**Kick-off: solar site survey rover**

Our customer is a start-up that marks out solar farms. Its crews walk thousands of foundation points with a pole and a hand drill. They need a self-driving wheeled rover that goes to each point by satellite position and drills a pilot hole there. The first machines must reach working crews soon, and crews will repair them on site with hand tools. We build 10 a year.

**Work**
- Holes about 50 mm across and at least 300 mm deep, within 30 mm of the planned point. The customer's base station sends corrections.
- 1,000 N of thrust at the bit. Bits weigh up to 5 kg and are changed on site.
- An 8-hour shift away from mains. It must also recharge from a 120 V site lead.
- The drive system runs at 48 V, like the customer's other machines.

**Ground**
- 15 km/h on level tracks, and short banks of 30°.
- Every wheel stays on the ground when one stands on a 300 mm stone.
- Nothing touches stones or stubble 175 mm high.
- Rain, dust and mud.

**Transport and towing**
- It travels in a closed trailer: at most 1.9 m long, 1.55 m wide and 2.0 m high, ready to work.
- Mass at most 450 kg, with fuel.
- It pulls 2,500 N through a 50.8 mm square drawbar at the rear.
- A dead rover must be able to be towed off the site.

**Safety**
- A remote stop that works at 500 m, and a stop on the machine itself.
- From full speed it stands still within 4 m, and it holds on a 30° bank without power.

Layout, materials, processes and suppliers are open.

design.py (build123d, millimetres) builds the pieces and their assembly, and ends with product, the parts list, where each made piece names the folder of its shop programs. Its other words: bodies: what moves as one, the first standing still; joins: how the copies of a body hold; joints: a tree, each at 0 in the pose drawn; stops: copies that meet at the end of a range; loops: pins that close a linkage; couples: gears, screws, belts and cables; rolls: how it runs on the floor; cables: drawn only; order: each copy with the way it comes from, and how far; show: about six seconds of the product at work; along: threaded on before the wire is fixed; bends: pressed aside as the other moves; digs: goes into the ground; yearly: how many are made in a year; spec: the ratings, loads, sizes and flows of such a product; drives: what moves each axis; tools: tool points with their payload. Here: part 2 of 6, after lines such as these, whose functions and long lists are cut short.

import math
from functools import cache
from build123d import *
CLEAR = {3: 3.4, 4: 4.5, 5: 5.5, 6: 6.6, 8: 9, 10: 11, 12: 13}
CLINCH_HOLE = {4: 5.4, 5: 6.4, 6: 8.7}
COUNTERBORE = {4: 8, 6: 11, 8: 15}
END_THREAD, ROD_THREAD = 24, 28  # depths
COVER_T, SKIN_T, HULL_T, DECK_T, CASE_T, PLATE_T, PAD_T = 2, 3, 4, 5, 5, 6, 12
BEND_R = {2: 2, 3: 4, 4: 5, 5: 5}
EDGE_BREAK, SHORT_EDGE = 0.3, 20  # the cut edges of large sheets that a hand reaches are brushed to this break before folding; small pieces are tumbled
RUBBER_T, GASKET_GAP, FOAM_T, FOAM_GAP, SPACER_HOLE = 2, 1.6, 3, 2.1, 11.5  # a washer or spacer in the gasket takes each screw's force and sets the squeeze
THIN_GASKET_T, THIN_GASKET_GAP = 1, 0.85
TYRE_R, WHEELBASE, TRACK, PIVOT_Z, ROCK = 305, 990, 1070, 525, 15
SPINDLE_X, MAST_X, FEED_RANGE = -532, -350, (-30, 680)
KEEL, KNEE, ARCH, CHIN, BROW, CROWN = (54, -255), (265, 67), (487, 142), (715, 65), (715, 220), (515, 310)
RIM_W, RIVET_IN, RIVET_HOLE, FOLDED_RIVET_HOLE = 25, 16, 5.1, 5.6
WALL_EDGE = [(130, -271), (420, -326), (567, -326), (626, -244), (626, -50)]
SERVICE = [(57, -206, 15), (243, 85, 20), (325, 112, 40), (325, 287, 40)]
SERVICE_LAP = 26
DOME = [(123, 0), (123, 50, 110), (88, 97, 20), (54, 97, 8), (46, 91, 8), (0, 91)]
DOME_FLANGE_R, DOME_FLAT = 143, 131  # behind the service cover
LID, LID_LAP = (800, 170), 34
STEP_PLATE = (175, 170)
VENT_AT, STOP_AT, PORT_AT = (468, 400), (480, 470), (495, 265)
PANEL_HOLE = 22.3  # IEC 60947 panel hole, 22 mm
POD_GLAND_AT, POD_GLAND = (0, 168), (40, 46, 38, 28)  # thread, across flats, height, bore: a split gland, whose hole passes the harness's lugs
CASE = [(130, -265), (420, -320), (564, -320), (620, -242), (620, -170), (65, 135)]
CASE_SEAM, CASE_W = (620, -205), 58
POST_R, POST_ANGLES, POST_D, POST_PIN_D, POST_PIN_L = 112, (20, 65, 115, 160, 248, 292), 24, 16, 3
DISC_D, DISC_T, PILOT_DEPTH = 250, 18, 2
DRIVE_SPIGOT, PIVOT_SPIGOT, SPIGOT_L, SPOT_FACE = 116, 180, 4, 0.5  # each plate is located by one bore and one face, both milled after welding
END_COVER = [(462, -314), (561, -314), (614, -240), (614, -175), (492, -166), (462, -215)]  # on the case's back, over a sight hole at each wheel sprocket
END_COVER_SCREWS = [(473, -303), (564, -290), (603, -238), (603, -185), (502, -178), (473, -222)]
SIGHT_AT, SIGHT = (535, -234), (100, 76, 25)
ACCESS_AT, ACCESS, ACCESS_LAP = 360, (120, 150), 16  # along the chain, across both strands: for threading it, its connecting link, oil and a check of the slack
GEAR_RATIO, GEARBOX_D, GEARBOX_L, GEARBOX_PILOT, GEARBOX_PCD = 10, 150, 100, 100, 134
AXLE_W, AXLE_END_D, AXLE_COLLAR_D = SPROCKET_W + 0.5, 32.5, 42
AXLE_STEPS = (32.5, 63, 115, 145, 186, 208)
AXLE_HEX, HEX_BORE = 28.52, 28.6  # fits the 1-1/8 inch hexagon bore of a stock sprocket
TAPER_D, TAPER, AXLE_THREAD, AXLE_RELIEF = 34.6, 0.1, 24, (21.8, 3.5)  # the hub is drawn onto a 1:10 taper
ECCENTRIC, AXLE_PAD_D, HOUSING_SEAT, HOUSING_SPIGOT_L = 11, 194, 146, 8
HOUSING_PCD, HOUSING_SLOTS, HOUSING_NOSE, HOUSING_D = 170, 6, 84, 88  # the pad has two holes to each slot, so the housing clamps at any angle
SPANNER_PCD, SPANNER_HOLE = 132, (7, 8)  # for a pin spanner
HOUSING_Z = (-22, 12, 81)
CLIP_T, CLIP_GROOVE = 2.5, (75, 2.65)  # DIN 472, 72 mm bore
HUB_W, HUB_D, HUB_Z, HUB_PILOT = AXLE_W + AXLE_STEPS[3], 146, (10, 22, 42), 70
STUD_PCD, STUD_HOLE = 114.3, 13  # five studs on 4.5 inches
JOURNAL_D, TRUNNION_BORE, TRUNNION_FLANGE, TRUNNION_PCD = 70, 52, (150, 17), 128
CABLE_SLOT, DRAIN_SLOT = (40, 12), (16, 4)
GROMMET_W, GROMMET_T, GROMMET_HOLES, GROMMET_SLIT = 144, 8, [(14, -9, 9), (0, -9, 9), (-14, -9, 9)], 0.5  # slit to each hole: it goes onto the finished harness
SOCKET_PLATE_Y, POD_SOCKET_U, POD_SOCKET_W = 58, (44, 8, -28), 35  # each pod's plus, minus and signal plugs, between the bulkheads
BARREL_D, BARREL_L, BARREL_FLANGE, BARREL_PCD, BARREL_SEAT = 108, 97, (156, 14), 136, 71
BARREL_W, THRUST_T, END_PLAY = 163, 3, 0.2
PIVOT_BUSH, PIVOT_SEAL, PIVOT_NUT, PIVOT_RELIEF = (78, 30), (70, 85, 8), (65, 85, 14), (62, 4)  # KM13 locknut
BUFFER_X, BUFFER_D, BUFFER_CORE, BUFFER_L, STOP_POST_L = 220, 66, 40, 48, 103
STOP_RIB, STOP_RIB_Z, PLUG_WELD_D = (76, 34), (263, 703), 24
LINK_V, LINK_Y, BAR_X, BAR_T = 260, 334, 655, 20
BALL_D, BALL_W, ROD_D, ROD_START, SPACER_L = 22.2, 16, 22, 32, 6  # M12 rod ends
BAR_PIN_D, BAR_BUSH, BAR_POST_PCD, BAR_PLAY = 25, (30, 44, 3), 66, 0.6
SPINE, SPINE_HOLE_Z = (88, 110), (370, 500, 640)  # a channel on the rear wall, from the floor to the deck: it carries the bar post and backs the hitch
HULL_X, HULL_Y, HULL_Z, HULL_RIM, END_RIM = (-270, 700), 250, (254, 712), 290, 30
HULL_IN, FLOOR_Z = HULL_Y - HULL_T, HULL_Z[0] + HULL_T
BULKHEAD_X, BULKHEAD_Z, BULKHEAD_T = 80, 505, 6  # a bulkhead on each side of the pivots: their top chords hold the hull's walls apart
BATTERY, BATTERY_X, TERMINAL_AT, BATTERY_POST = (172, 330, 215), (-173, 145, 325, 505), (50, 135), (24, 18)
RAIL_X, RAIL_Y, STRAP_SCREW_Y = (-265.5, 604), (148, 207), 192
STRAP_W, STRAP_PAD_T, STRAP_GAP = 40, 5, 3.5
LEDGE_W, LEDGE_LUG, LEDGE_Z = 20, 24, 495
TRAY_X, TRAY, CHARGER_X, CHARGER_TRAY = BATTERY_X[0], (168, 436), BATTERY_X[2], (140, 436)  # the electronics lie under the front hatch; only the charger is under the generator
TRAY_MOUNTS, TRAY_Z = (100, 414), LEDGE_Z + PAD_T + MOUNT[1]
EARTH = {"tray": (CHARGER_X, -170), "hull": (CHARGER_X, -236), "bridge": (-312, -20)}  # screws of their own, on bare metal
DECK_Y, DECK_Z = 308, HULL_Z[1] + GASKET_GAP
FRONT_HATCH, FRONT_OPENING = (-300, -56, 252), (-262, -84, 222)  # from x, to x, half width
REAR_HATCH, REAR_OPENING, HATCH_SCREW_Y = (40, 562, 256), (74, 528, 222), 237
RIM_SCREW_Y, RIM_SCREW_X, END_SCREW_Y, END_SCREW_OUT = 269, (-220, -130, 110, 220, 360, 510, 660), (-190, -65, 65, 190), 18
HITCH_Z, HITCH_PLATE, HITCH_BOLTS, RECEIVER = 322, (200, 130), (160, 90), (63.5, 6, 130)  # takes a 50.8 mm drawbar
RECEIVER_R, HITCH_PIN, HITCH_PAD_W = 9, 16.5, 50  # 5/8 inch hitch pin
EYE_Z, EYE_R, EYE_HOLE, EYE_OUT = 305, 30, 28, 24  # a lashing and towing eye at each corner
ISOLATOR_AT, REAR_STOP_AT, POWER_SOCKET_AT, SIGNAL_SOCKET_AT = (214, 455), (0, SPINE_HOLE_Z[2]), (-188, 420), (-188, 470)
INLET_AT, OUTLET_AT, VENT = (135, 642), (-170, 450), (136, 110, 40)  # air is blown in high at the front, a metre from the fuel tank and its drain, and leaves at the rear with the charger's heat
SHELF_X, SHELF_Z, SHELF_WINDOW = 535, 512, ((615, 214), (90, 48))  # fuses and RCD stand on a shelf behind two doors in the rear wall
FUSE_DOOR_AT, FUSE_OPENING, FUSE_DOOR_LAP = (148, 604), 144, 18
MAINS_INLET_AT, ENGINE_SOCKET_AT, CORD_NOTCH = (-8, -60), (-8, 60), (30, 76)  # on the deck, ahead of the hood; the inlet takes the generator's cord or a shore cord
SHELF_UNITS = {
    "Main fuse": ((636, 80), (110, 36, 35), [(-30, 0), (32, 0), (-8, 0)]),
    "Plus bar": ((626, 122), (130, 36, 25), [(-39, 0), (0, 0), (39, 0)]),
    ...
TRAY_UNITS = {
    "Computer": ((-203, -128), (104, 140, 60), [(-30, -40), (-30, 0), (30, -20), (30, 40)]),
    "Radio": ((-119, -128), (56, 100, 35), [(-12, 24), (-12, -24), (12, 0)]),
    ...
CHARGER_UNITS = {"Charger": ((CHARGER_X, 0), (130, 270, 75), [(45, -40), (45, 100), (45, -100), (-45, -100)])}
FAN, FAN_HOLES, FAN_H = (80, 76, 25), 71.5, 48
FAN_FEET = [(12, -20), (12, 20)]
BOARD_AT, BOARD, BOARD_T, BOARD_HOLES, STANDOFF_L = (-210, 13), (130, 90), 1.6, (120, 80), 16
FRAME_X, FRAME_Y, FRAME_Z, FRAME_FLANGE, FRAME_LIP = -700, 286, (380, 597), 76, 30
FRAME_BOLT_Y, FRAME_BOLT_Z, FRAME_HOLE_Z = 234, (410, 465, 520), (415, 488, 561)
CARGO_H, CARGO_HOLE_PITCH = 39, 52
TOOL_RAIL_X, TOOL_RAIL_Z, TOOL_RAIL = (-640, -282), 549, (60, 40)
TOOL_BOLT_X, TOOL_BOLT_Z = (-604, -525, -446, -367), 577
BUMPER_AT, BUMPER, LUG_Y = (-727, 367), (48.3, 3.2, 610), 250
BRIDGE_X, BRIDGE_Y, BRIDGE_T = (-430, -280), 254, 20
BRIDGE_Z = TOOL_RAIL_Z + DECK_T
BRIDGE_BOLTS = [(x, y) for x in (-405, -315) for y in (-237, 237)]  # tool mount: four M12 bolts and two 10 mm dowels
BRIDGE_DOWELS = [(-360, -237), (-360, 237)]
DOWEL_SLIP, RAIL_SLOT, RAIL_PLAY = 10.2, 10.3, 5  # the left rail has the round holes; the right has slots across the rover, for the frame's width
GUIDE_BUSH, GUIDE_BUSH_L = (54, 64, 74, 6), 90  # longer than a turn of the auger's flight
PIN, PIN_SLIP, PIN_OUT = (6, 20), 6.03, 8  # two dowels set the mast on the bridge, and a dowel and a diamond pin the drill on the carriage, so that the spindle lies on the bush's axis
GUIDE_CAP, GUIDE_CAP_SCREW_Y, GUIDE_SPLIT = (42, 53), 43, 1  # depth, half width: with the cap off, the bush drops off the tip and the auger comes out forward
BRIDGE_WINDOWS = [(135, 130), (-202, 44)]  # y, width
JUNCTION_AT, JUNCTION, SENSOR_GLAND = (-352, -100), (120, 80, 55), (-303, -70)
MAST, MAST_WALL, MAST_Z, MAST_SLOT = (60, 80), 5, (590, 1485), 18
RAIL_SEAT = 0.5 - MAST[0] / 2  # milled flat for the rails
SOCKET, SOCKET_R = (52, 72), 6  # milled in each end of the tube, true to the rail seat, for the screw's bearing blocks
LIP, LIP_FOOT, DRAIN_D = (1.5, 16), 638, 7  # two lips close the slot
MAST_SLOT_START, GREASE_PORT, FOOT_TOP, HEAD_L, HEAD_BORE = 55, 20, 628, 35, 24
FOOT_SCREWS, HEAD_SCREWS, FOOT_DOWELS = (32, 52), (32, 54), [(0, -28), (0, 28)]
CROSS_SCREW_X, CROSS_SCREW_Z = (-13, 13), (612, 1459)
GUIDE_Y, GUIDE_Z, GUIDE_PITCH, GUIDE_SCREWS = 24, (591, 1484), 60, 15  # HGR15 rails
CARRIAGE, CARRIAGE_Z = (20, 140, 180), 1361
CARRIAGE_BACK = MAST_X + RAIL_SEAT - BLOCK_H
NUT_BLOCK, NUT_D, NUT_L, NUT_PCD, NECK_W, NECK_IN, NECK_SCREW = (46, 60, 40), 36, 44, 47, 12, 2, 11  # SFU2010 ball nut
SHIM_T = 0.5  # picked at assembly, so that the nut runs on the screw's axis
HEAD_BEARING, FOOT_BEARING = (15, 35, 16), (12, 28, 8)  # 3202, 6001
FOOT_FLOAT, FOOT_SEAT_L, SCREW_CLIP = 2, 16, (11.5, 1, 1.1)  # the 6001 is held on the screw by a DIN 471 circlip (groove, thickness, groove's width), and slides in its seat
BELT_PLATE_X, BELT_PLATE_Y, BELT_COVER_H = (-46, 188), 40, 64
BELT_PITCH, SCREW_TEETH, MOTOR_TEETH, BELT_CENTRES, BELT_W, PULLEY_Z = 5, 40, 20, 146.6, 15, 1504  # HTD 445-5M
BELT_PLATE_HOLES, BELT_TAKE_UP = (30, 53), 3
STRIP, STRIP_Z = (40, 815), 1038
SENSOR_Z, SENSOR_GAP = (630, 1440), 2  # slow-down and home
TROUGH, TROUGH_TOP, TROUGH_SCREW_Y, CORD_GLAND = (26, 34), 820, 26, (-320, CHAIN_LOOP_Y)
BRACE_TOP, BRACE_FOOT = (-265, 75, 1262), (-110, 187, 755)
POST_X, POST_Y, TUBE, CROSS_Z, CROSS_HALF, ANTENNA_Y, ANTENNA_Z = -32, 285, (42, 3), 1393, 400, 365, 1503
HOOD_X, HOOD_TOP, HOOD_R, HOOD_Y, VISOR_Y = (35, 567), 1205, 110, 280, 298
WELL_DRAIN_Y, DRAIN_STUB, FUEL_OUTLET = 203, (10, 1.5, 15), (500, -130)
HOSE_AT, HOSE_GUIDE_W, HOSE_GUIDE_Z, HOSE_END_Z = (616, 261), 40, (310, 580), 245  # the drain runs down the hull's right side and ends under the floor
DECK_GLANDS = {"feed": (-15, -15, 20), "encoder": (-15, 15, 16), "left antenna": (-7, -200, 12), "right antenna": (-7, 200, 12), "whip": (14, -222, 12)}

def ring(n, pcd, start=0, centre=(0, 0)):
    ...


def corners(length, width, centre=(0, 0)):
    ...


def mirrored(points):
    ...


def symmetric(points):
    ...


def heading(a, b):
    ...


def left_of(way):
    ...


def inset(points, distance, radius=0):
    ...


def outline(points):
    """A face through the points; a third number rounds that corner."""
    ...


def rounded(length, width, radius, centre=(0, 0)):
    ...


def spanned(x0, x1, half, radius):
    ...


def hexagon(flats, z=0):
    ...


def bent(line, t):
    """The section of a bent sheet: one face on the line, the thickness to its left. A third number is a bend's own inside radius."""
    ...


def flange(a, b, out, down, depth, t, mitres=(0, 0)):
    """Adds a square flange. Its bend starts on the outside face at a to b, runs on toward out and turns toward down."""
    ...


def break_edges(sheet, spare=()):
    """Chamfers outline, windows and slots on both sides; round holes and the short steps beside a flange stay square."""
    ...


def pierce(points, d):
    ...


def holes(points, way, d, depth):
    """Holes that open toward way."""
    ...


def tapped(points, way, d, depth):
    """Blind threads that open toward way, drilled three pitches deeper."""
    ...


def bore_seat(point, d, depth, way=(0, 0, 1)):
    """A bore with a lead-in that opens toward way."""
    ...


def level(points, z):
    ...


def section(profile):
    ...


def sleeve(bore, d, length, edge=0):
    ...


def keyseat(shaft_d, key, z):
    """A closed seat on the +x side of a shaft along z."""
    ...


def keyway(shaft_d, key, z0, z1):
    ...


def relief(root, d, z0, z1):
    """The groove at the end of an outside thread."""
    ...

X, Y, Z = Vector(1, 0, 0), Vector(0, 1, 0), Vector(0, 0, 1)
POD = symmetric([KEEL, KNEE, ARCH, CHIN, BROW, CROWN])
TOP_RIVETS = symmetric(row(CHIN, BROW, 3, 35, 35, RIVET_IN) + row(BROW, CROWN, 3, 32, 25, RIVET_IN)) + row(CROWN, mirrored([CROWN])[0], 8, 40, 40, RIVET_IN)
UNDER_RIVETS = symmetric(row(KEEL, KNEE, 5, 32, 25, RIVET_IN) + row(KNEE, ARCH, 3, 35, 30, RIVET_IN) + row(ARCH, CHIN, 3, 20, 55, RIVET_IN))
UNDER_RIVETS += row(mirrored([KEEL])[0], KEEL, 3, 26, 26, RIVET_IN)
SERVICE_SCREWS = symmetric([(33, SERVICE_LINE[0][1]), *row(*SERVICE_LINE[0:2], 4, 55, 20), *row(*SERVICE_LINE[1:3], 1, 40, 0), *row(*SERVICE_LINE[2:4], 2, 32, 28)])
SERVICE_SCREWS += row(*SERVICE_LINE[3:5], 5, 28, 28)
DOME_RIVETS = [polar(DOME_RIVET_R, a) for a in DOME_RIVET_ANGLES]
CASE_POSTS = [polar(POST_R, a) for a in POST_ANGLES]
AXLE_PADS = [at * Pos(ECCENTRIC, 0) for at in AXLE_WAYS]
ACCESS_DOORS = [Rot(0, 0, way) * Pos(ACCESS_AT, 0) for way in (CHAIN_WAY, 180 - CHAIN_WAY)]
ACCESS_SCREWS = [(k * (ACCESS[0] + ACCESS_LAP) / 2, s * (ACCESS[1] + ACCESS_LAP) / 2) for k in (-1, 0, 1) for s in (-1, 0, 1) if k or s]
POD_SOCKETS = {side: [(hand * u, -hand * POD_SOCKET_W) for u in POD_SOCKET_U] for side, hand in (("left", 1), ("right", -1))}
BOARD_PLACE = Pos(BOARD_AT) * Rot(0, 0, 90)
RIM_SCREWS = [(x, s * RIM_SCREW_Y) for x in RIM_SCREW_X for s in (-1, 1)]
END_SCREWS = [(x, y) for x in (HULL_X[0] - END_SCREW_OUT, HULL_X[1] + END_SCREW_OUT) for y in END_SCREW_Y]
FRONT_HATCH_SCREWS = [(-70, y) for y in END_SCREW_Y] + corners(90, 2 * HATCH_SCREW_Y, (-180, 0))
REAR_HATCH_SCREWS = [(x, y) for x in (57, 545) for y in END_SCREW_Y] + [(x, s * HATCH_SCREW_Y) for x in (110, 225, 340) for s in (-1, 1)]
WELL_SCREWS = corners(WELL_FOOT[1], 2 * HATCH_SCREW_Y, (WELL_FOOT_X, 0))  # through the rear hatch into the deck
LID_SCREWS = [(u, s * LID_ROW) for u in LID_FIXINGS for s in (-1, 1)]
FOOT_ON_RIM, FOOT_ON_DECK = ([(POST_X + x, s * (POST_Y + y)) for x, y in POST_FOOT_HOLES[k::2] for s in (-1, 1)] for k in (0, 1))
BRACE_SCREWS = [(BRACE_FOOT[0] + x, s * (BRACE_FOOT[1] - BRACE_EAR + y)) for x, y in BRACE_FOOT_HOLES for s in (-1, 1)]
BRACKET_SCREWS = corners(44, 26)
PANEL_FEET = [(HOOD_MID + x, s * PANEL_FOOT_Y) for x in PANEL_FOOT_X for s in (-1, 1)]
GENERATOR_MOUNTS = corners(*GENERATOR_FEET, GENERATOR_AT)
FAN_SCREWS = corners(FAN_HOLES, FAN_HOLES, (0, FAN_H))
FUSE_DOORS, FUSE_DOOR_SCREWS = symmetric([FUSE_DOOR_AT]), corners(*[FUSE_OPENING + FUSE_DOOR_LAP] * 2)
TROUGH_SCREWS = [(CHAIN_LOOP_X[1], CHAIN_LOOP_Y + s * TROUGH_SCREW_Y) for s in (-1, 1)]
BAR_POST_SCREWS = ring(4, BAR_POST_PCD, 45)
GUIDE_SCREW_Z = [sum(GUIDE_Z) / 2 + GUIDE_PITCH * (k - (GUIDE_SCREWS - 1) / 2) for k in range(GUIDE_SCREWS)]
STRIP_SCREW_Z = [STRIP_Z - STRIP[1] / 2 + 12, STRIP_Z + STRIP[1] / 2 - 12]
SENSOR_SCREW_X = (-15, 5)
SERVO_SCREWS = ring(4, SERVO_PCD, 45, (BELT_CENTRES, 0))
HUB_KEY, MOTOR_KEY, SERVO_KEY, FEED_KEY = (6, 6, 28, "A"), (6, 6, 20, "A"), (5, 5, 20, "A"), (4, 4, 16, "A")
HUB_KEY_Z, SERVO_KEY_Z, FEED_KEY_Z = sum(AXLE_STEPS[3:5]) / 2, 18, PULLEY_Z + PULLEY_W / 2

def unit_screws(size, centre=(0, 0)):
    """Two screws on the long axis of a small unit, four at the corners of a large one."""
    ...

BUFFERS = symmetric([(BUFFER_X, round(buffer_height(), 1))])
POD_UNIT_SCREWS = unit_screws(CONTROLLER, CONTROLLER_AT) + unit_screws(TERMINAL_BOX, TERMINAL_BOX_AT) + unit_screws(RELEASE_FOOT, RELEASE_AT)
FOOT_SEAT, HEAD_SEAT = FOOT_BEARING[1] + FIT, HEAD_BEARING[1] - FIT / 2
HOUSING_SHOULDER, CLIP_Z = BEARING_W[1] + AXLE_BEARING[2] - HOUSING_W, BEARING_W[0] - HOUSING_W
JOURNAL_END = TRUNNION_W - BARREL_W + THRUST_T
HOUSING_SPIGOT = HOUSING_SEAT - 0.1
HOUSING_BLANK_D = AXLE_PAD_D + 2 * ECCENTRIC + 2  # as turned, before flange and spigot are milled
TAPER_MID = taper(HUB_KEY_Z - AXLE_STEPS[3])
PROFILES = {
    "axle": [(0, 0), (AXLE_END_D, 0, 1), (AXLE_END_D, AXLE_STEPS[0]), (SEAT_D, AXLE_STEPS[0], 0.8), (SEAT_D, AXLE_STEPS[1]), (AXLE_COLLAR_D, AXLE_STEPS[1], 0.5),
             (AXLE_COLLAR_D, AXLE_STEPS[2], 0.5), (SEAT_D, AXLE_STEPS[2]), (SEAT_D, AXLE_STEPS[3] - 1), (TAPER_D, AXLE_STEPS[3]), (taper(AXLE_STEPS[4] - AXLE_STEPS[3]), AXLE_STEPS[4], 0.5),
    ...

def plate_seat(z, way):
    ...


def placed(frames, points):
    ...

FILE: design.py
@cache
def make_pod_wall(finished=True):
    with BuildPart() as part:
        with BuildSketch():
            add(outline([(*p, 4) for p in symmetric([*WALL_EDGE, CHIN, BROW, CROWN])]))
            pierce([(0, 0)], DRIVE_SPIGOT)
            pierce(CASE_POSTS, POST_PIN_D + 0.2)
            pierce(placed(AXLE_PADS, [(0, 0)]), HOUSING_SEAT + 6)
            pierce(TOP_RIVETS + UNDER_RIVETS, RIVET_HOLE)
            pierce([POD_GLAND_AT], POD_GLAND[0] + 0.5)
            pierce(POD_UNIT_SCREWS + placed(ACCESS_DOORS, ACCESS_SCREWS), 4)
            pierce([(0, LINK_V)], CLEAR[12])
            with Locations(*ACCESS_DOORS):
                RectangleRounded(*ACCESS, 15, mode=Mode.SUBTRACT)
        extrude(amount=CASE_T)
        if finished:
            break_edges(part)
            plate_seat(CASE_T, Z)
    return part.part


@cache
def make_pod_side(finished=True):
    with BuildPart() as part:
        with BuildSketch():
            add(outline([(*p, 4) for p in POD]))
            add(outline(inset(symmetric(SERVICE), SERVICE_LAP, 15)), mode=Mode.SUBTRACT)
            pierce(TOP_RIVETS + UNDER_RIVETS, RIVET_HOLE)
            pierce(SERVICE_SCREWS, CLINCH_HOLE[5])
            pierce([PORT_AT], PANEL_HOLE)
        extrude(amount=SKIN_T)
        if finished:
            break_edges(part)
    return part.part


@cache
def make_service_cover(finished=True):
    with BuildPart() as part:
        with BuildSketch():
            add(outline(symmetric(SERVICE)))
            pierce([(0, 0)], 2 * DOME[0][0] + 5)
            pierce(DOME_RIVETS, RIVET_HOLE)
            pierce(SERVICE_SCREWS, CLEAR[5])
        extrude(amount=COVER_T)
        if finished:
            break_edges(part)
    return part.part


@cache
def make_service_gasket():
    with BuildPart() as part:
        with BuildSketch():
            add(outline(inset(symmetric(SERVICE), 1, 20)))
            add(outline(inset(symmetric(SERVICE), SERVICE_LAP, 15)), mode=Mode.SUBTRACT)
            pierce(SERVICE_SCREWS, CLEAR[6])
        extrude(amount=THIN_GASKET_T)
    return part.part


def dome_section():
    return bent([(DOME_FLANGE_R, -COVER_T), (DOME[0][0], -COVER_T), *DOME[1:]], COVER_T)


@cache
def make_dome():
    with BuildPart() as part:
        revolve(Plane.XZ * dome_section(), Axis.Z)
        for a, b in (SERVICE[:2], mirrored(SERVICE[:2])):  # two flats clear the pod side's opening
            out = -left_of(heading(a, b))
            extrude(Plane(out * DOME_FLAT, z_dir=out) * rounded(DOME_FLANGE_R, DOME_FLANGE_R, 0), DOME_FLANGE_R - DOME_FLAT, mode=Mode.SUBTRACT)
        holes(level(DOME_RIVETS, -COVER_T), Z, RIVET_HOLE, COVER_T)
    return part.part


@cache
def make_pod_lid(finished=True):
    with BuildPart() as part:
        with BuildSketch():
            RectangleRounded(*LID, 15)
            pierce(LID_SCREWS, CLEAR[5])
        extrude(amount=SKIN_T)
        if finished:
            break_edges(part)
    return part.part


@cache
def make_lid_gasket():
    with BuildPart() as part:
        with BuildSketch():
            RectangleRounded(LID[0] - 6, LID[1] - 6, 12)
            RectangleRounded(LID[0] - 2 * LID_LAP, LID[1] - 2 * LID_LAP, 12, mode=Mode.SUBTRACT)
            pierce(LID_SCREWS, SPACER_HOLE)
        extrude(amount=FOAM_T)
    return part.part


@cache
def make_gasket_spacer():
    with BuildPart() as part:
        revolve(section(PROFILES["gasket spacer"]), Axis.Z)
    return part.part


@cache
def make_step_plate():
    with BuildPart() as part:
        extrude(rounded(*STEP_PLATE, 15), SKIN_T)
    return part.part


# ================================================================ chain case
@cache
def make_case_roof():
    with BuildPart() as part:
        extrude(bent(symmetric([CASE_SEAM, *[(*p, 8) for p in CASE[4:]]]), CASE_T), CASE_W)
    return part.part


@cache
def make_case_floor():
    with BuildPart() as part:
        extrude(bent(symmetric(mirrored([*CASE[:4], CASE_SEAM])), HULL_T), CASE_W)
    return part.part


@cache
def make_case_back(finished=True):
    with BuildPart() as part:
        with BuildSketch():
            add(outline(inset(symmetric(CASE), -6, 12)))
            pierce([(0, 0)], PIVOT_SPIGOT)
            pierce(CASE_POSTS, POST_PIN_D + 0.2)
            with Locations(*symmetric([SIGHT_AT])):
                RectangleRounded(*SIGHT, mode=Mode.SUBTRACT)
            pierce(symmetric(END_COVER_SCREWS), 5)
        extrude(amount=HULL_T)
        if finished:
            break_edges(part)
            plate_seat(0, -Z)
    return part.part


@cache
def make_end_cover():
    with BuildPart() as part:
        with BuildSketch():
            add(outline([(*p, 8) for p in END_COVER]))
            pierce(END_COVER_SCREWS, CLEAR[5])
        extrude(amount=COVER_T)
    return part.part


@cache
def make_axle_pad(milled=True):
    """Welded at its rim and in the wall's hole; the wall closes the tapped holes from behind."""
    with BuildPart() as part:
        with BuildSketch():
            Circle(AXLE_PAD_D / 2)
            pierce([(0, 0)], HOUSING_SEAT)
            pierce(ring(2 * HOUSING_SLOTS, HOUSING_PCD), 8)
        extrude(amount=PAD_T)
        if milled:
            bore_seat((0, 0, PAD_T), HOUSING_SEAT, PAD_T)
    return part.part


def access_outline():
    return rounded(ACCESS[0] + 2 * ACCESS_LAP, ACCESS[1] + 2 * ACCESS_LAP, 8)


@cache
def make_access_cover():
    with BuildPart() as part:
        with BuildSketch():
            add(access_outline())
            pierce(ACCESS_SCREWS, CLEAR[4])
        extrude(amount=COVER_T)
    return part.part


@cache
def make_access_gasket():
    with BuildPart() as part:
        with BuildSketch():
            add(access_outline())
            RectangleRounded(*ACCESS, 15, mode=Mode.SUBTRACT)
            pierce(ACCESS_SCREWS, CLEAR[5])
        extrude(amount=THIN_GASKET_T)
    return part.part


@cache
def make_case_post():
    with BuildPart() as part:
        revolve(section(PROFILES["case post"]), Axis.Z)
        for (_, z), way in ((PROFILES["case post"][0], -Z), (PROFILES["case post"][-1], Z)):
            tapped([(0, 0, z)], way, 10, END_THREAD)
    return part.part


@cache
def make_drive_plate():
    with BuildPart() as part:
        revolve(section(PROFILES["drive plate"]), Axis.Z)
        for points, size in ((CASE_POSTS, 10), (ring(6, GEARBOX_PCD), 8)):
            holes(level(points, DISC_T), Z, CLEAR[size], DISC_T + SPOT_FACE)
        holes(level(ring(6, GEARBOX_PCD), -SPOT_FACE), -Z, COUNTERBORE[8], 9 + SPOT_FACE)
    return part.part


@cache
def make_pivot_plate():
    with BuildPart() as part:
        revolve(section(PROFILES["pivot plate"]), Axis.Z)
        holes(level(ring(6, TRUNNION_PCD), 0), -Z, 10, DISC_T)
        holes(level(CASE_POSTS, DISC_T), Z, CLEAR[10], DISC_T + SPOT_FACE)
    return part.part


# ================================================================ axles
@cache
def make_axle():
    with BuildPart() as part:
        revolve(section(PROFILES["axle"]), Axis.Z)
        relief(AXLE_RELIEF[0], AXLE_THREAD, AXLE_STEPS[4], AXLE_STEPS[4] + AXLE_RELIEF[1])
        tapped([(0, 0, 0)], -Z, 10, END_THREAD)
        extrude(rounded(AXLE_COLLAR_D, AXLE_COLLAR_D, 0) - hexagon(AXLE_HEX), AXLE_STEPS[0], dir=Z, mode=Mode.SUBTRACT)
        keyseat(TAPER_MID, HUB_KEY, HUB_KEY_Z)
    return part.part


def housing_arcs():
    """Each slot spans the step from one hole of the pad to the next."""
    step = 180 / HOUSING_SLOTS
    return [Edge.make_circle(HOUSING_PCD / 2, Plane((ECCENTRIC, 0, 0)), step * (2 * k - 0.5), step * (2 * k + 0.5)) for k in range(HOUSING_SLOTS)]


@cache
def make_axle_housing():
    with BuildPart() as part:
        revolve(section(PROFILES["axle housing"]), Axis.Z)
        holes([(0, 0, CLIP_Z)], Z, *CLIP_GROOVE)
        for d, low, high in ((HOUSING_SPIGOT, -HOUSING_SPIGOT_L, 0), (AXLE_PAD_D, 0, HOUSING_Z[1])):
            with BuildSketch(Plane.XY.offset(low)):
                Circle(HOUSING_BLANK_D / 2)
                pierce([(ECCENTRIC, 0)], d)
            extrude(amount=high - low, mode=Mode.SUBTRACT)
        with BuildSketch():
            for arc in housing_arcs():
                SlotArc(arc, CLEAR[8])
        extrude(amount=HOUSING_Z[1], mode=Mode.SUBTRACT)
        holes(level(ring(2, SPANNER_PCD, 90, (ECCENTRIC, 0)), HOUSING_Z[1]), Z, *SPANNER_HOLE)
    return part.part


@cache
def make_hub():
    with BuildPart() as part:
        revolve(section(PROFILES["hub"]), Axis.Z)
        holes(level(ring(5, STUD_PCD), HUB_Z[1]), Z, STUD_HOLE, HUB_Z[1] - HUB_Z[0])
        keyway(TAPER_MID, HUB_KEY, 0, HUB_Z[2])
    return part.part


@cache
def make_end_washer():
    with BuildPart() as part:
        revolve(section(PROFILES["end washer"]), Axis.Z)
    return part.part


# ================================================================ pivots and balance linkage
@cache
def make_trunnion():
    reach = TRUNNION_FLANGE[0] / 2
    with BuildPart() as part:
        revolve(section(PROFILES["trunnion"]), Axis.Z)
        relief(PIVOT_RELIEF[0], PIVOT_NUT[0], JOURNAL_END + END_PLAY, JOURNAL_END + END_PLAY + PIVOT_RELIEF[1])
        holes(level(ring(6, TRUNNION_PCD), 0), -Z, CLEAR[10], TRUNNION_FLANGE[1])
        for (width, depth), up in ((CABLE_SLOT, 1), (DRAIN_SLOT, -1)):
            extrude(rounded(width, reach, 0, (0, up * reach / 2)), depth, mode=Mode.SUBTRACT)
    return part.part


@cache
def make_trunnion_grommet():
    with BuildPart() as part:
        with BuildSketch():
            Circle(TRUNNION_BORE / 2 + 0.8)
            for u, v, d in GROMMET_HOLES:
                pierce([(u, v)], d)
                add(rounded(GROMMET_SLIT, TRUNNION_BORE, 0, (u, v - TRUNNION_BORE / 2)), mode=Mode.SUBTRACT)
        extrude(amount=GROMMET_T)
    return part.part


@cache
def make_pivot_housing():
    with BuildPart() as part:
        revolve(section(PROFILES["pivot housing"]), Axis.Z)
        holes(level(ring(8, BARREL_PCD, 22.5), BARREL_SEAT), Z, CLEAR[8], BARREL_FLANGE[1])
    return part.part


@cache
def make_pivot_bush():
    with BuildPart() as part:
        revolve(section(PROFILES["pivot bush"]), Axis.Z)
    return part.part


@cache
def make_thrust_washer():
    with BuildPart() as part:
        revolve(section(PROFILES["thrust washer"]), Axis.Z)
    return part.part


@cache
def make_stop_post():
    with BuildPart() as part:
        revolve(section(PROFILES["stop post"]), Axis.Z)
    return part.part


@cache
def make_stop_rib(finished=True):
    """A channel that stands on the hull's side with its edges at y = 0; the stop post goes through its web."""
    width, depth = STOP_RIB
    with BuildPart() as part:
        extrude(bent(symmetric([(width / 2, 0), (width / 2, depth)]), HULL_T), STOP_RIB_Z[1] - STOP_RIB_Z[0])
        holes([(0, depth, PIVOT_Z + BUFFERS[0][1] - STOP_RIB_Z[0])], Y, BUFFER_CORE + 0.6, HULL_T)
        if finished:
            break_edges(part)
    return part.part


@cache
def make_link_boss():
    with BuildPart() as part:
        revolve(section(PROFILES["link boss"]), Axis.Z)
    return part.part


@cache
def make_ball_spacer():
    with BuildPart() as part:
        revolve(section(PROFILES["ball spacer"]), Axis.Z)
    return part.part


def strut(centres):
    length = centres - 2 * ROD_START
    with BuildPart() as part:
        Cylinder(ROD_D / 2, length)
        for way in (-Z, Z):
            tapped([way * (length / 2)], way, 12, ROD_THREAD)
    return part.part


@cache
def make_balance_rod():
    return strut(BAR_X)


@cache
def make_mast_brace():
    return strut(round(math.dist(BRACE_TOP, BRACE_FOOT), 1))


@cache
def make_balance_bar(finished=True):
    with BuildPart() as part:
        with BuildSketch():
            add(outline(symmetric([(17, -LINK_Y - 17, 14), (36, 0, 200), (17, LINK_Y + 17, 14)])))
            pierce([(0, 0)], BAR_BUSH[0])
            pierce([(0, -LINK_Y), (0, LINK_Y)], 12)
        extrude(amount=BAR_T)
        if finished:
            break_edges(part)
    return part.part


@cache
def make_bar_post():
    with BuildPart() as part:
        revolve(section(PROFILES["bar post"]), Axis.Z)
        tapped([(0, 0, PROFILES["bar post"][-1][1])], Z, 10, END_THREAD)
        holes(level(BAR_POST_SCREWS, 10), Z, CLEAR[8], 10)
    return part.part


@cache
def make_bar_bush():
    with BuildPart() as part:
        revolve(section(PROFILES["bar bush"]), Axis.Z)
    return part.part


@cache
def make_bar_pad():
    with BuildPart() as part:
        with BuildSketch():
            add(rounded(*SPINE, 3, (HULL_X[1] - HULL_T - SPINE[0] / 2 - BAR_X, 0)))
            pierce(BAR_POST_SCREWS, 8)
        extrude(amount=PAD_T)
    return part.part


@cache
def make_spine():
    """Its edges stand on the rear wall, at x = 0."""
    (depth, width), height = SPINE, DECK_Z - PAD_T - FLOOR_Z
    with BuildPart() as part:
        extrude(bent([(0, width / 2), (-depth, width / 2), (-depth, -width / 2), (0, -width / 2)], HULL_T), height)
        holes([(-depth, 0, z - FLOOR_Z) for z in SPINE_HOLE_Z], -X, 60, HULL_T)
    return part.part


# ================================================================ hull
@cache
def make_hull_tub(finished=True):
    top, pivot = HULL_Z[1] - HULL_Z[0], PIVOT_Z - HULL_Z[0]
    line = symmetric([(-HULL_RIM, top - HULL_T), (-HULL_Y, top - HULL_T), (-HULL_Y, 0)])
    with BuildPart() as part:
        extrude(Plane.YZ.offset(HULL_X[0]) * bent(line, HULL_T), HULL_X[1] - HULL_X[0])
        holes([(0, HULL_Y, pivot)], Y, BARREL_D + 2, 2 * HULL_Y)
        holes([(u, HULL_Y, pivot + v) for u, v in BUFFERS], Y, PLUG_WELD_D, 2 * HULL_Y)  # filled by the stop posts' plug welds
        holes(level(RIM_SCREWS + FOOT_ON_RIM, top), Z, CLINCH_HOLE[6], HULL_T)
        if finished:
            break_edges(part)
    return part.part


def end_wall(finished, drilled, vent_at, doors=()):
    """Across the hull, inside face at z = 0 and rim outward; drilled lists places (across, height over the ground) by diameter."""
    top, radius = HULL_Z[1] - FLOOR_Z, BEND_R[HULL_T]
    web = top - radius - HULL_T
    with BuildPart() as part:
        with BuildSketch():
            add(outline(symmetric([(HULL_IN, 0, radius), (HULL_IN, web)])))
            for d, points in drilled.items():
                pierce([(y, z - FLOOR_Z) for y, z in points], d)
            vent = (vent_at[0], vent_at[1] - FLOOR_Z)
            pierce([vent], FAN[1])
            pierce(corners(FAN_HOLES, FAN_HOLES, vent), CLEAR[4])
            for y, z in doors:
                with Locations((y, z - FLOOR_Z)):
                    RectangleRounded(FUSE_OPENING, FUSE_OPENING, 15, mode=Mode.SUBTRACT)
                    pierce(FUSE_DOOR_SCREWS, CLINCH_HOLE[5])
        extrude(amount=HULL_T)
        flange((-HULL_IN, web, 0), (HULL_IN, web, 0), Y, Z, END_RIM + HULL_T, HULL_T)
        holes([(y, top, HULL_T + END_SCREW_OUT) for y in END_SCREW_Y], Y, CLINCH_HOLE[6], HULL_T)
        if finished:
            break_edges(part)
    return part.part


@cache
def make_front_wall(finished=True):
    return end_wall(finished, {CLEAR[10]: symmetric([(FRAME_BOLT_Y, z) for z in FRAME_BOLT_Z]), PANEL_HOLE: mirrored([POWER_SOCKET_AT]), 16.3: mirrored([SIGNAL_SOCKET_AT])}, *mirrored([INLET_AT]))


@cache
def make_rear_wall(finished=True):
    return end_wall(finished, {CLEAR[10]: corners(*HITCH_BOLTS, (0, HITCH_Z)), PANEL_HOLE: [ISOLATOR_AT, REAR_STOP_AT]}, OUTLET_AT, FUSE_DOORS)


@cache
def make_fuse_shelf():
    rear, (window_at, window) = HULL_X[1] - HULL_T, SHELF_WINDOW
    edge = [(rear - SPINE[0] - 0.5, SPINE[1] / 2 + 0.5, 3), (rear, SPINE[1] / 2 + 0.5), (rear, HULL_IN - 8), (rear - 8, HULL_IN), (SHELF_X, HULL_IN)]
    with BuildPart() as part:
        with BuildSketch():
            add(outline(edge + [(p[0], -p[1], *p[2:]) for p in reversed(edge)]))
            add(rounded(*window, 10, window_at), mode=Mode.SUBTRACT)
            pierce([p for at, size, _ in SHELF_UNITS.values() for p in unit_screws(size, at)], 4)
        extrude(amount=DECK_T)
    return part.part


@cache
def make_socket_plate():
    with BuildPart() as part:
        with BuildSketch():
            RectangleRounded(2 * BULKHEAD_X, 2 * SOCKET_PLATE_Y, 3)
            pierce(POD_SOCKETS["left"] + POD_SOCKETS["right"], PANEL_HOLE)
        extrude(amount=HULL_T)
    return part.part


@cache
def make_lashing_eye():
    """Laps the hull's corner, which lies at x = 0, as far as the stop rib."""
    lap = -HULL_X[0] - BUFFER_X - STOP_RIB[0] / 2
    with BuildPart() as part:
        with BuildSketch():
            add(outline([(-lap, -EYE_R), (EYE_OUT + EYE_R, -EYE_R, EYE_R), (EYE_OUT + EYE_R, EYE_R, EYE_R), (-lap, EYE_R)]))
            pierce([(EYE_OUT, 0)], EYE_HOLE)
        extrude(amount=PAD_T / 2, both=True)
    return part.part


@cache
def make_hose_guide():
    out = HOSE_AT[1] - HULL_Y
    with BuildPart() as part:
        with BuildSketch():
            add(outline(symmetric([(HOSE_GUIDE_W / 2, -out), (HOSE_GUIDE_W / 2, out, out)])))
            pierce([(0, 0)], DRAIN_STUB[0] + 0.5)
        extrude(amount=PLATE_T)
    return part.part


@cache
def make_fuse_door():
    with BuildPart() as part:
        with BuildSketch():
            RectangleRounded(*[FUSE_OPENING + 2 * FUSE_DOOR_LAP] * 2, 9)
            pierce(FUSE_DOOR_SCREWS, CLEAR[5])
        extrude(amount=SKIN_T)
    return part.part


@cache
def make_fuse_door_gasket():
    with BuildPart() as part:
        with BuildSketch():
            RectangleRounded(*[FUSE_OPENING + 2 * FUSE_DOOR_LAP] * 2, 9)
            RectangleRounded(FUSE_OPENING, FUSE_OPENING, 15, mode=Mode.SUBTRACT)
            pierce(FUSE_DOOR_SCREWS, SPACER_HOLE)
        extrude(amount=FOAM_T)
    return part.part


@cache
def make_hitch_pad():
    """Inside the rear wall, on the floor and against the spine."""
    with BuildPart() as part:
        with BuildSketch():
            RectangleRounded(HITCH_PAD_W, 2 * (HITCH_Z - FLOOR_Z), 4)
            pierce([(0, s * HITCH_BOLTS[1] / 2) for s in (-1, 1)], CLEAR[10])
        extrude(amount=PAD_T)
    return part.part


@cache
def make_rim_corner():
    width = HULL_RIM - HULL_IN
    with BuildPart() as part:
        extrude(outline([(0, 0), (END_RIM, 0), (END_RIM, width, 10), (0, width)]), HULL_T / 2, both=True)
    return part.part


@cache
def make_bulkhead():
    top = HULL_Z[1] - HULL_T - BULKHEAD_Z
    with BuildPart() as part:
        with BuildSketch():
            add(outline(symmetric([(HULL_IN, 0), (HULL_IN, top - 8), (HULL_IN - 8, top)])))
            with Locations((0, top / 2)):
                RectangleRounded(320, top - 50, 30, mode=Mode.SUBTRACT)
        extrude(amount=BULKHEAD_T)
    return part.part


@cache
def make_pivot_doubler():
    with BuildPart() as part:
        with BuildSketch():
            RectangleRounded(2 * BULKHEAD_X, 200, 10)
            pierce([(0, 0)], BARREL_D + 0.4)
            pierce(ring(8, BARREL_PCD, 22.5), 8)
        extrude(amount=PAD_T)
    return part.part


@cache
def make_battery_rail():
    with BuildPart() as part:
        with BuildSketch():
            add(rounded(RAIL_X[1] - RAIL_X[0], RAIL_Y[1] - RAIL_Y[0], 0, (sum(RAIL_X) / 2, sum(RAIL_Y) / 2)))
            with Locations(*[(x, 0) for x in BATTERY_X]):  # a seat for each battery
                RectangleRounded(BATTERY[0] + 2, BATTERY[1] + 2, 6, mode=Mode.SUBTRACT)
            pierce([(x, STRAP_SCREW_Y) for x in BATTERY_X], 8)
        extrude(amount=PAD_T)
    return part.part


@cache
def make_battery_strap():
    inner, top = BATTERY[1] / 2 + BEND_R[SKIN_T], BATTERY[2] - PAD_T + STRAP_GAP
    line = symmetric([(-STRAP_SCREW_Y - 14, 0), (-inner, 0), (-inner, top)])
    with BuildPart() as part:
        extrude(Plane.YZ * bent(line, SKIN_T), STRAP_W / 2, both=True)
        holes([(0, s * STRAP_SCREW_Y, SKIN_T) for s in (-1, 1)], Z, CLEAR[8], SKIN_T)
    return part.part


@cache
def make_strap_pad():
    with BuildPart() as part:
        extrude(rounded(STRAP_W, BATTERY[1] - 30, 3), STRAP_PAD_T)
    return part.part


@cache
def make_tray_ledge():
    (apart, span), edge, half = TRAY_MOUNTS, HULL_IN - LEDGE_W, LEDGE_LUG / 2
    lug = [(apart / 2 - half, edge, 6), (apart / 2 - half, span / 2 - half, 10), (apart / 2 + half, span / 2 - half, 10), (apart / 2 + half, HULL_IN, 3)]
    with BuildPart() as part:
        with BuildSketch():
            add(outline(symmetric(lug)))
            pierce([*symmetric([(apart / 2, span / 2)]), (0, -EARTH["hull"][1])], 6)
        extrude(amount=PAD_T)
    return part.part


@cache
def make_tray():
    with BuildPart() as part:
        with BuildSketch():
            add(rounded(*TRAY, 12, (TRAY_X, 0)))
            pierce(corners(*TRAY_MOUNTS, (TRAY_X, 0)), CLEAR[6])
            pierce([p for at, size, _ in TRAY_UNITS.values() for p in unit_screws(size, at)], 4)
            pierce(placed([BOARD_PLACE], corners(*BOARD_HOLES)), 4.2)
        extrude(amount=DECK_T)
    return part.part


@cache
def make_charger_tray():
    at, size, _ = CHARGER_UNITS["Charger"]
    with BuildPart() as part:
        with BuildSketch():
            add(rounded(*CHARGER_TRAY, 12, at))
            add(rounded(size[0] - 44, size[1] - 44, 20, at), mode=Mode.SUBTRACT)
            pierce(corners(*TRAY_MOUNTS, at), CLEAR[6])
            pierce([EARTH["tray"]], 6)
            pierce(unit_screws(size, at), 4)
        extrude(amount=DECK_T)
    return part.part


@cache
def make_fan_bracket():
    half = FAN[0] / 2 + 4
    with BuildPart() as part:
        extrude(Plane.XZ * bent([(0, FAN_H + half), (0, 0), (20, 0)], COVER_T), half, both=True)
        holes([(0, 0, FAN_H)], -X, FAN[1], COVER_T)
        holes([(0, y, z) for y, z in FAN_SCREWS], -X, CLINCH_HOLE[4], COVER_T)
        holes(level(FAN_FEET, 0), -Z, CLEAR[4], COVER_T)
    return part.part


@cache
def make_control_board():
    with BuildPart() as part:
        with BuildSketch():
            Rectangle(*BOARD)
            pierce(corners(*BOARD_HOLES), 3.2)
        extrude(amount=BOARD_T)
    return part.part

@cache
def make_deck_gasket():
    front, rear = HULL_X
    with BuildPart() as part:
        with BuildSketch():
            add(spanned(front - END_RIM, rear + END_RIM, HULL_RIM, 10))
            add(spanned(front - 4, rear + 4, HULL_Y + 4, 6), mode=Mode.SUBTRACT)
            pierce(RIM_SCREWS + END_SCREWS + FOOT_ON_RIM, SPACER_HOLE)
        extrude(amount=RUBBER_T)
    return part.part


@cache
def make_deck(finished=True):
    front, rear, ear = HULL_X[0] - END_RIM, HULL_X[1] + END_RIM, POST_Y + 44
    edge = [(rear, HULL_RIM, 10), (HOOD_X[1] + 20, HULL_RIM, 10), (HOOD_X[1], DECK_Y, 10), (POST_X + 65, DECK_Y, 10), (POST_X + 46, ear, 10), (POST_X - 46, ear, 10), (POST_X - 85, HULL_RIM, 10), (front, HULL_RIM, 10)]
    with BuildPart() as part:
        with BuildSketch():
            add(outline(edge + [(x, -y, r) for x, y, r in reversed(edge)]))
            pierce(RIM_SCREWS + END_SCREWS + FOOT_ON_RIM, CLEAR[6])
            for opening in (FRONT_OPENING, REAR_OPENING):
                add(spanned(*opening, 15), mode=Mode.SUBTRACT)
            pierce(FOOT_ON_DECK + FRONT_HATCH_SCREWS + REAR_HATCH_SCREWS + WELL_SCREWS, CLINCH_HOLE[6])
            pierce([MAINS_INLET_AT], PANEL_HOLE)
            pierce([ENGINE_SOCKET_AT], 16.3)
            pierce(PANEL_FEET, CLINCH_HOLE[5])
            pierce([(BAR_X + x, y) for x, y in BAR_POST_SCREWS], CLEAR[8])
            for x, y, d in DECK_GLANDS.values():
                pierce([(x, y)], d)
        extrude(amount=DECK_T)
        if finished:
            break_edges(part)
    return part.part


@cache
def make_front_hatch(finished=True):
    with BuildPart() as part:
        with BuildSketch():
            add(spanned(*FRONT_HATCH, 20))
            pierce(FRONT_HATCH_SCREWS + END_SCREWS[:4], CLEAR[6])
            pierce(BRACE_SCREWS, CLINCH_HOLE[6])
        extrude(amount=DECK_T)
        if finished:
            break_edges(part)
    return part.part


@cache
def make_rear_hatch(finished=True):
    with BuildPart() as part:
        with BuildSketch():
            add(spanned(*REAR_HATCH, 20))
            pierce(REAR_HATCH_SCREWS + WELL_SCREWS, CLEAR[6])
            pierce(GENERATOR_MOUNTS, CLINCH_HOLE[6])
        extrude(amount=DECK_T)
        if finished:
            break_edges(part)
    return part.part


def hatch_gasket(hatch, opening, screws):
    with BuildPart() as part:
        with BuildSketch():
            add(spanned(*hatch, 20))
            add(spanned(*opening, 15), mode=Mode.SUBTRACT)
            pierce(screws, SPACER_HOLE)
        extrude(amount=RUBBER_T)
    return part.part


@cache
def make_front_hatch_gasket():
    return hatch_gasket(FRONT_HATCH, FRONT_OPENING, FRONT_HATCH_SCREWS + END_SCREWS[:4])


@cache
def make_rear_hatch_gasket():
    return hatch_gasket(REAR_HATCH, REAR_OPENING, REAR_HATCH_SCREWS + WELL_SCREWS)


@cache
def make_hitch_plate():
    with BuildPart() as part:
        with BuildSketch():
            RectangleRounded(*HITCH_PLATE, 15)
            pierce(corners(*HITCH_BOLTS), CLEAR[10])
        extrude(amount=PLATE_T)
    return part.part


@cache
def make_hitch_receiver():
    side, wall, length = RECEIVER
    with BuildPart() as part:
        with BuildSketch():
            RectangleRounded(side, side, RECEIVER_R)
            RectangleRounded(side - 2 * wall, side - 2 * wall, RECEIVER_R - wall, mode=Mode.SUBTRACT)
        extrude(amount=length)
        holes([(side / 2, 0, length - 63.5)], X, HITCH_PIN, side)
    return part.part


# ================================================================ tool frame
def frame_side(finished, hand):
    """A pan with its back at y = 0; the flanges point away from hand, and its corners are welded shut with the frame."""
    length, height, reach, down = HULL_X[0] - FRAME_X, FRAME_Z[1] - FRAME_Z[0], BEND_R[SKIN_T] + SKIN_T, -Y * hand
    x0, x1, z0, z1 = reach, length - reach, reach, height - reach
    with BuildPart() as part:
        extrude(Plane.XZ * rounded(x1 - x0, z1 - z0, 0, (length / 2, height / 2)), SKIN_T, dir=down)
        for x, out in ((x0, -X), (x1, X)):
            flange((x, 0, z0 + 1), (x, 0, z1 - 1), out, down, FRAME_FLANGE, SKIN_T)
        for z, out, depth in ((z0, -Z, FRAME_FLANGE), (z1, Z, FRAME_LIP)):
            flange((x0 + 1, 0, z), (x1 - 1, 0, z), out, down, depth, SKIN_T)
        holes([(x - FRAME_X, 0, TOOL_BOLT_Z - FRAME_Z[0]) for x in TOOL_BOLT_X], -down, CLEAR[10], SKIN_T)
        holes([(length, hand * (FRAME_BOLT_Y - FRAME_Y), z - FRAME_Z[0]) for z in FRAME_BOLT_Z], X, CLEAR[10], SKIN_T)
        holes([(0, -hand * FRAME_FLANGE / 2, z - FRAME_Z[0]) for z in FRAME_HOLE_Z], -X, CLEAR[6], SKIN_T)
        if finished:
            break_edges(part)
    return part.part


@cache
def make_left_frame_side(finished=True):
    return frame_side(finished, -1)


@cache
def make_right_frame_side(finished=True):
    return frame_side(finished, 1)


@cache
def make_cargo_rail(finished=True):
    length = HULL_X[0] - FRAME_X - 16
    with BuildPart() as part:
        with BuildSketch():
            add(outline([(0, 0), (length, 0), (length, CARGO_H, 4), (20, CARGO_H, 4), (0, 12, 4)]))
            pierce([(16 + CARGO_HOLE_PITCH * k / 2, 10 + 17 * (k % 2)) for k in range(15)], CLEAR[6])
        extrude(amount=SKIN_T)
        if finished:
            break_edges(part)
    return part.part


def tool_rail(finished, hand):
    width, height = TOOL_RAIL
    with BuildPart() as part:
        extrude(Plane.YZ * bent([(-hand * width, 0), (0, 0), (0, height)][::hand], DECK_T), TOOL_RAIL_X[1] - TOOL_RAIL_X[0])
        holes([(x - TOOL_RAIL_X[0], 0, TOOL_BOLT_Z - TOOL_RAIL_Z) for x in TOOL_BOLT_X], Y * hand, CLEAR[10], DECK_T)
        with BuildSketch():
            for points, d in ((BRIDGE_BOLTS, CLEAR[12]), (BRIDGE_DOWELS, RAIL_SLOT if hand > 0 else DOWEL_SLIP)):
                with Locations(*[(x - TOOL_RAIL_X[0], y - hand * (FRAME_Y - SKIN_T)) for x, y in points if y * hand > 0]):
                    if hand > 0:
                        SlotCenterToCenter(RAIL_PLAY, d, rotation=90)
                    else:
                        Circle(d / 2)
        extrude(amount=DECK_T, mode=Mode.SUBTRACT)
        if finished:
            break_edges(part)
    return part.part


@cache
def make_left_tool_rail(finished=True):
    return tool_rail(finished, -1)


@cache
def make_right_tool_rail(finished=True):
    return tool_rail(finished, 1)


def tube(d, wall, length, edge=0):
    with BuildPart() as part:
        revolve(section(sleeve(d - 2 * wall, d, length, edge)), Axis.Z)
    return part.part


@cache
def make_bumper():
    return tube(*BUMPER, EDGE_BREAK)


@cache
def make_bumper_lug():
    x, z = FRAME_X - BUMPER_AT[0], FRAME_Z[0] - BUMPER_AT[1]
    with BuildPart() as part:
        with BuildSketch():
            add(outline([(0, -10), (x, -16), (x + 90, z - 6), (x + 90, z), (0, z)]))
            pierce([(0, 0)], BUMPER[0])
        extrude(amount=PLATE_T / 2, both=True)
    return part.part


@cache
def make_mast_bridge(seat=GUIDE_BUSH[1], finished=True):
    here = lambda points: [(x - MAST_X, y) for x, y in points]
    (front, _), (rear, _), (guide, _) = here([(x, 0) for x in (*BRIDGE_X, SPINDLE_X)])
    parting = guide + GUIDE_SPLIT / 2
    edge = [(rear, BRIDGE_Y, 10), (front, BRIDGE_Y, 10), (front, GUIDE_CAP[1], 25), (parting, GUIDE_CAP[1], 2)]
    with BuildPart() as part:
        with BuildSketch():
            add(outline(edge + [(x, -y, r) for x, y, r in reversed(edge)]))
            pierce([(guide, 0)], seat)
            pierce(here(BRIDGE_BOLTS), CLEAR[12])
            pierce(here(BRIDGE_DOWELS), 10)
            pierce(FOOT_DOWELS, PIN[0])
            pierce([*corners(*FOOT_SCREWS), (0, 0)], CLEAR[8])
            pierce(here([SENSOR_GLAND, CORD_GLAND]), 16)
            pierce(here(corners(JUNCTION[0] - 20, JUNCTION[1] + 16, JUNCTION_AT) + [EARTH["bridge"], *TROUGH_SCREWS]), 5)
            for y, width in BRIDGE_WINDOWS:
                add(rounded(70, width, 20, ((front + rear) / 2, y)), mode=Mode.SUBTRACT)
        extrude(amount=BRIDGE_T)
        if finished:
            break_edges(part)
            bore_seat((guide, 0, 0), seat, BRIDGE_T, -Z)
            tapped([(parting, s * GUIDE_CAP_SCREW_Y, BRIDGE_T / 2) for s in (-1, 1)], -X, 8, 22)
    return part.part


@cache
def make_guide_cap():
    depth, half = GUIDE_CAP
    with BuildPart() as part:
        extrude(outline([(-GUIDE_SPLIT / 2, half), (-depth, half, 3), (-depth, -half, 3), (-GUIDE_SPLIT / 2, -half)]), BRIDGE_T, dir=Z)
        bore_seat((0, 0, 0), GUIDE_BUSH[1], BRIDGE_T, -Z)
        holes([(-depth, s * GUIDE_CAP_SCREW_Y, BRIDGE_T / 2) for s in (-1, 1)], -X, CLEAR[8], depth)
    return part.part


@cache
def make_guide_bush():
    with BuildPart() as part:
        revolve(section(PROFILES["guide bush"]), Axis.Z)
    return part.part


# ================================================================ feed mast
@cache
def make_mast():
    (depth, width), foot = MAST, MAST_Z[0]
    length = MAST_Z[1] - foot
    with BuildPart() as part:
        with BuildSketch():
            RectangleRounded(depth, width, 2 * MAST_WALL)
            RectangleRounded(depth - 2 * MAST_WALL, width - 2 * MAST_WALL, MAST_WALL, mode=Mode.SUBTRACT)
        extrude(amount=length)
        extrude(Plane.YZ.offset(RAIL_SEAT) * rounded(width, length, 0, (0, length / 2)), -MAST_WALL, mode=Mode.SUBTRACT)
        extrude(Plane.YZ.offset(-depth / 2) * rounded(MAST_SLOT, length, MAST_SLOT / 2, (0, length / 2 + MAST_SLOT_START)), MAST_WALL, mode=Mode.SUBTRACT)
        for z, reach in ((0, FOOT_TOP - foot + 1), (length, -HEAD_L - 1)):
            extrude(Plane.XY.offset(z) * rounded(*SOCKET, SOCKET_R), reach, mode=Mode.SUBTRACT)
        holes([(depth / 2, 0, FOOT_TOP - foot + DRAIN_D / 2)], X, DRAIN_D, MAST_WALL)
        holes([(-depth / 2, s * GUIDE_Y, z - foot) for z in GUIDE_SCREW_Z for s in (-1, 1)], -X, 4, MAST_WALL)
        holes([(x, width / 2, z - foot) for x in CROSS_SCREW_X for z in CROSS_SCREW_Z], Y, CLEAR[6], width)
        holes([(depth / 2, y, BRACE_TOP[2] - foot + z) for y, z in BRACKET_SCREWS], X, 5, MAST_WALL)
        holes([(0, -width / 2, z - foot) for z in STRIP_SCREW_Z], -Y, 4, MAST_WALL)
        holes([(0, -width / 2, CARRIAGE_Z - foot + 25)], -Y, GREASE_PORT, MAST_WALL)  # grease port for the ball nut
        holes([(x, width / 2, z - foot) for x in SENSOR_SCREW_X for z in SENSOR_Z], Y, 4, MAST_WALL)
    return part.part


@cache
def make_mast_strip(finished=True):
    with BuildPart() as part:
        with BuildSketch():
            RectangleRounded(*STRIP, 3)
            pierce([(0, z - STRIP_Z) for z in STRIP_SCREW_Z], CLEAR[4])
        extrude(amount=COVER_T)
        if finished:
            break_edges(part)
    return part.part


PLUG = [size - 0.06 for size in SOCKET]


def plug_outline():
    """The front corners are cut back for the tips of the rail screws."""
    x, y = PLUG[0] / 2, PLUG[1] / 2
    edge = [(x, y, SOCKET_R + 1), (4 - x, y, SOCKET_R), (-x, GUIDE_Y - 7, SOCKET_R)]
    return outline(edge + [(x, -y, r) for x, y, r in reversed(edge)])


def mast_plug(z0, z1, screw_z):
    """The part of an end block that stands in the mast tube."""
    extrude(Plane.XY.offset(z0) * plug_outline(), z1 - z0)
    for side in (-1, 1):
        tapped([(x, side * PLUG[1] / 2, screw_z) for x in CROSS_SCREW_X], Y * side, 6, 14)


@cache
def make_mast_foot():
    base = BRIDGE_Z + BRIDGE_T
    top = FOOT_TOP - base
    with BuildPart() as part:
        extrude(rounded(*MAST, 2 * MAST_WALL), MAST_Z[0] - base)
        mast_plug(MAST_Z[0] - base, top, CROSS_SCREW_Z[0] - base)
        bore_seat((0, 0, top), FOOT_SEAT, FOOT_SEAT_L)
        holes(level(FOOT_DOWELS, 0), -Z, PIN_SLIP, PIN_OUT + 2)
        holes([(0, 0, 0)], -Z, DRAIN_D, top)
        tapped(level(corners(*FOOT_SCREWS), 0), -Z, 8, 18)
    return part.part


@cache
def make_mast_head():
    with BuildPart() as part:
        mast_plug(-HEAD_L, 0, CROSS_SCREW_Z[1] - MAST_Z[1])
        holes([(0, 0, 0)], Z, HEAD_BORE, HEAD_L)
        bore_seat((0, 0, 0), HEAD_SEAT, HEAD_BEARING[2])
        tapped(level(corners(*HEAD_SCREWS), 0), Z, 6, 15)
    return part.part


@cache
def make_belt_plate():
    x0, x1 = BELT_PLATE_X
    with BuildPart() as part:
        with BuildSketch():
            add(rounded(x1 - x0, 2 * BELT_PLATE_Y, 5, ((x0 + x1) / 2, 0)))
            pierce([(0, 0)], BELT_PLATE_HOLES[0])
            pierce(corners(*HEAD_SCREWS), CLEAR[6])
            pierce([(BELT_CENTRES, 0)], BELT_PLATE_HOLES[1])  # room to tension the belt
            with Locations(*SERVO_SCREWS):
                SlotOverall(CLEAR[5] + BELT_TAKE_UP, CLEAR[5], mode=Mode.SUBTRACT)
        extrude(amount=PAD_T)
        for x, way in ((x0, -X), (x1, X)):
            tapped([(x, 0, PAD_T / 2)], way, 4, 8)
    return part.part


@cache
def make_belt_cover():
    x0, x1, y, top = BELT_PLATE_X[0] + BEND_R[COVER_T], BELT_PLATE_X[1] - BEND_R[COVER_T], BELT_PLATE_Y - BEND_R[COVER_T] + 0.3, BELT_COVER_H
    with BuildPart() as part:
        extrude(Plane.XY.offset(top) * rounded(x1 - x0, 2 * y, 0, ((x0 + x1) / 2, 0)), -COVER_T)
        for side in (-1, 1):
            flange((x0 + 0.5, side * y, top), (x1 - 0.5, side * y, top), Y * side, -Z, top, COVER_T)
        for x, end, way in ((x0, BELT_PLATE_X[0], -X), (x1, BELT_PLATE_X[1], X)):
            flange((x, 0.5 - y, top), (x, y - 0.5, top), way, -Z, top, COVER_T)
            holes([(end + way.X * COVER_T, 0, PAD_T / 2)], way, CLEAR[4], COVER_T)
    return part.part


@cache
def make_nut_block():
    depth, width, height = NUT_BLOCK
    tip = CARRIAGE_BACK - NECK_IN + SHIM_T - MAST_X
    edge = [(depth / 2, width / 2, 6), (-depth / 2, width / 2, 6), (-depth / 2, NECK_W / 2, 5.5), (tip, NECK_W / 2)]
    with BuildPart() as part:
        with BuildSketch():
            add(outline(edge + [(p[0], -p[1], *p[2:]) for p in reversed(edge)]))
        extrude(amount=height / 2, both=True)
        bore_seat((0, 0, height / 2), NUT_D + 0.1, height)
        tapped(level(ring(4, NUT_PCD, 45), height / 2), Z, 6, 14)
        tapped([(tip, 0, s * NECK_SCREW) for s in (-1, 1)], -X, 6, 14)
    return part.part


@cache
def make_neck_shim():
    with BuildPart() as part:
        with BuildSketch():
            RectangleRounded(NECK_W, NUT_BLOCK[2] - 1, 1)
            pierce([(0, s * NECK_SCREW) for s in (-1, 1)], CLEAR[6])
        extrude(amount=SHIM_T)
    return part.part
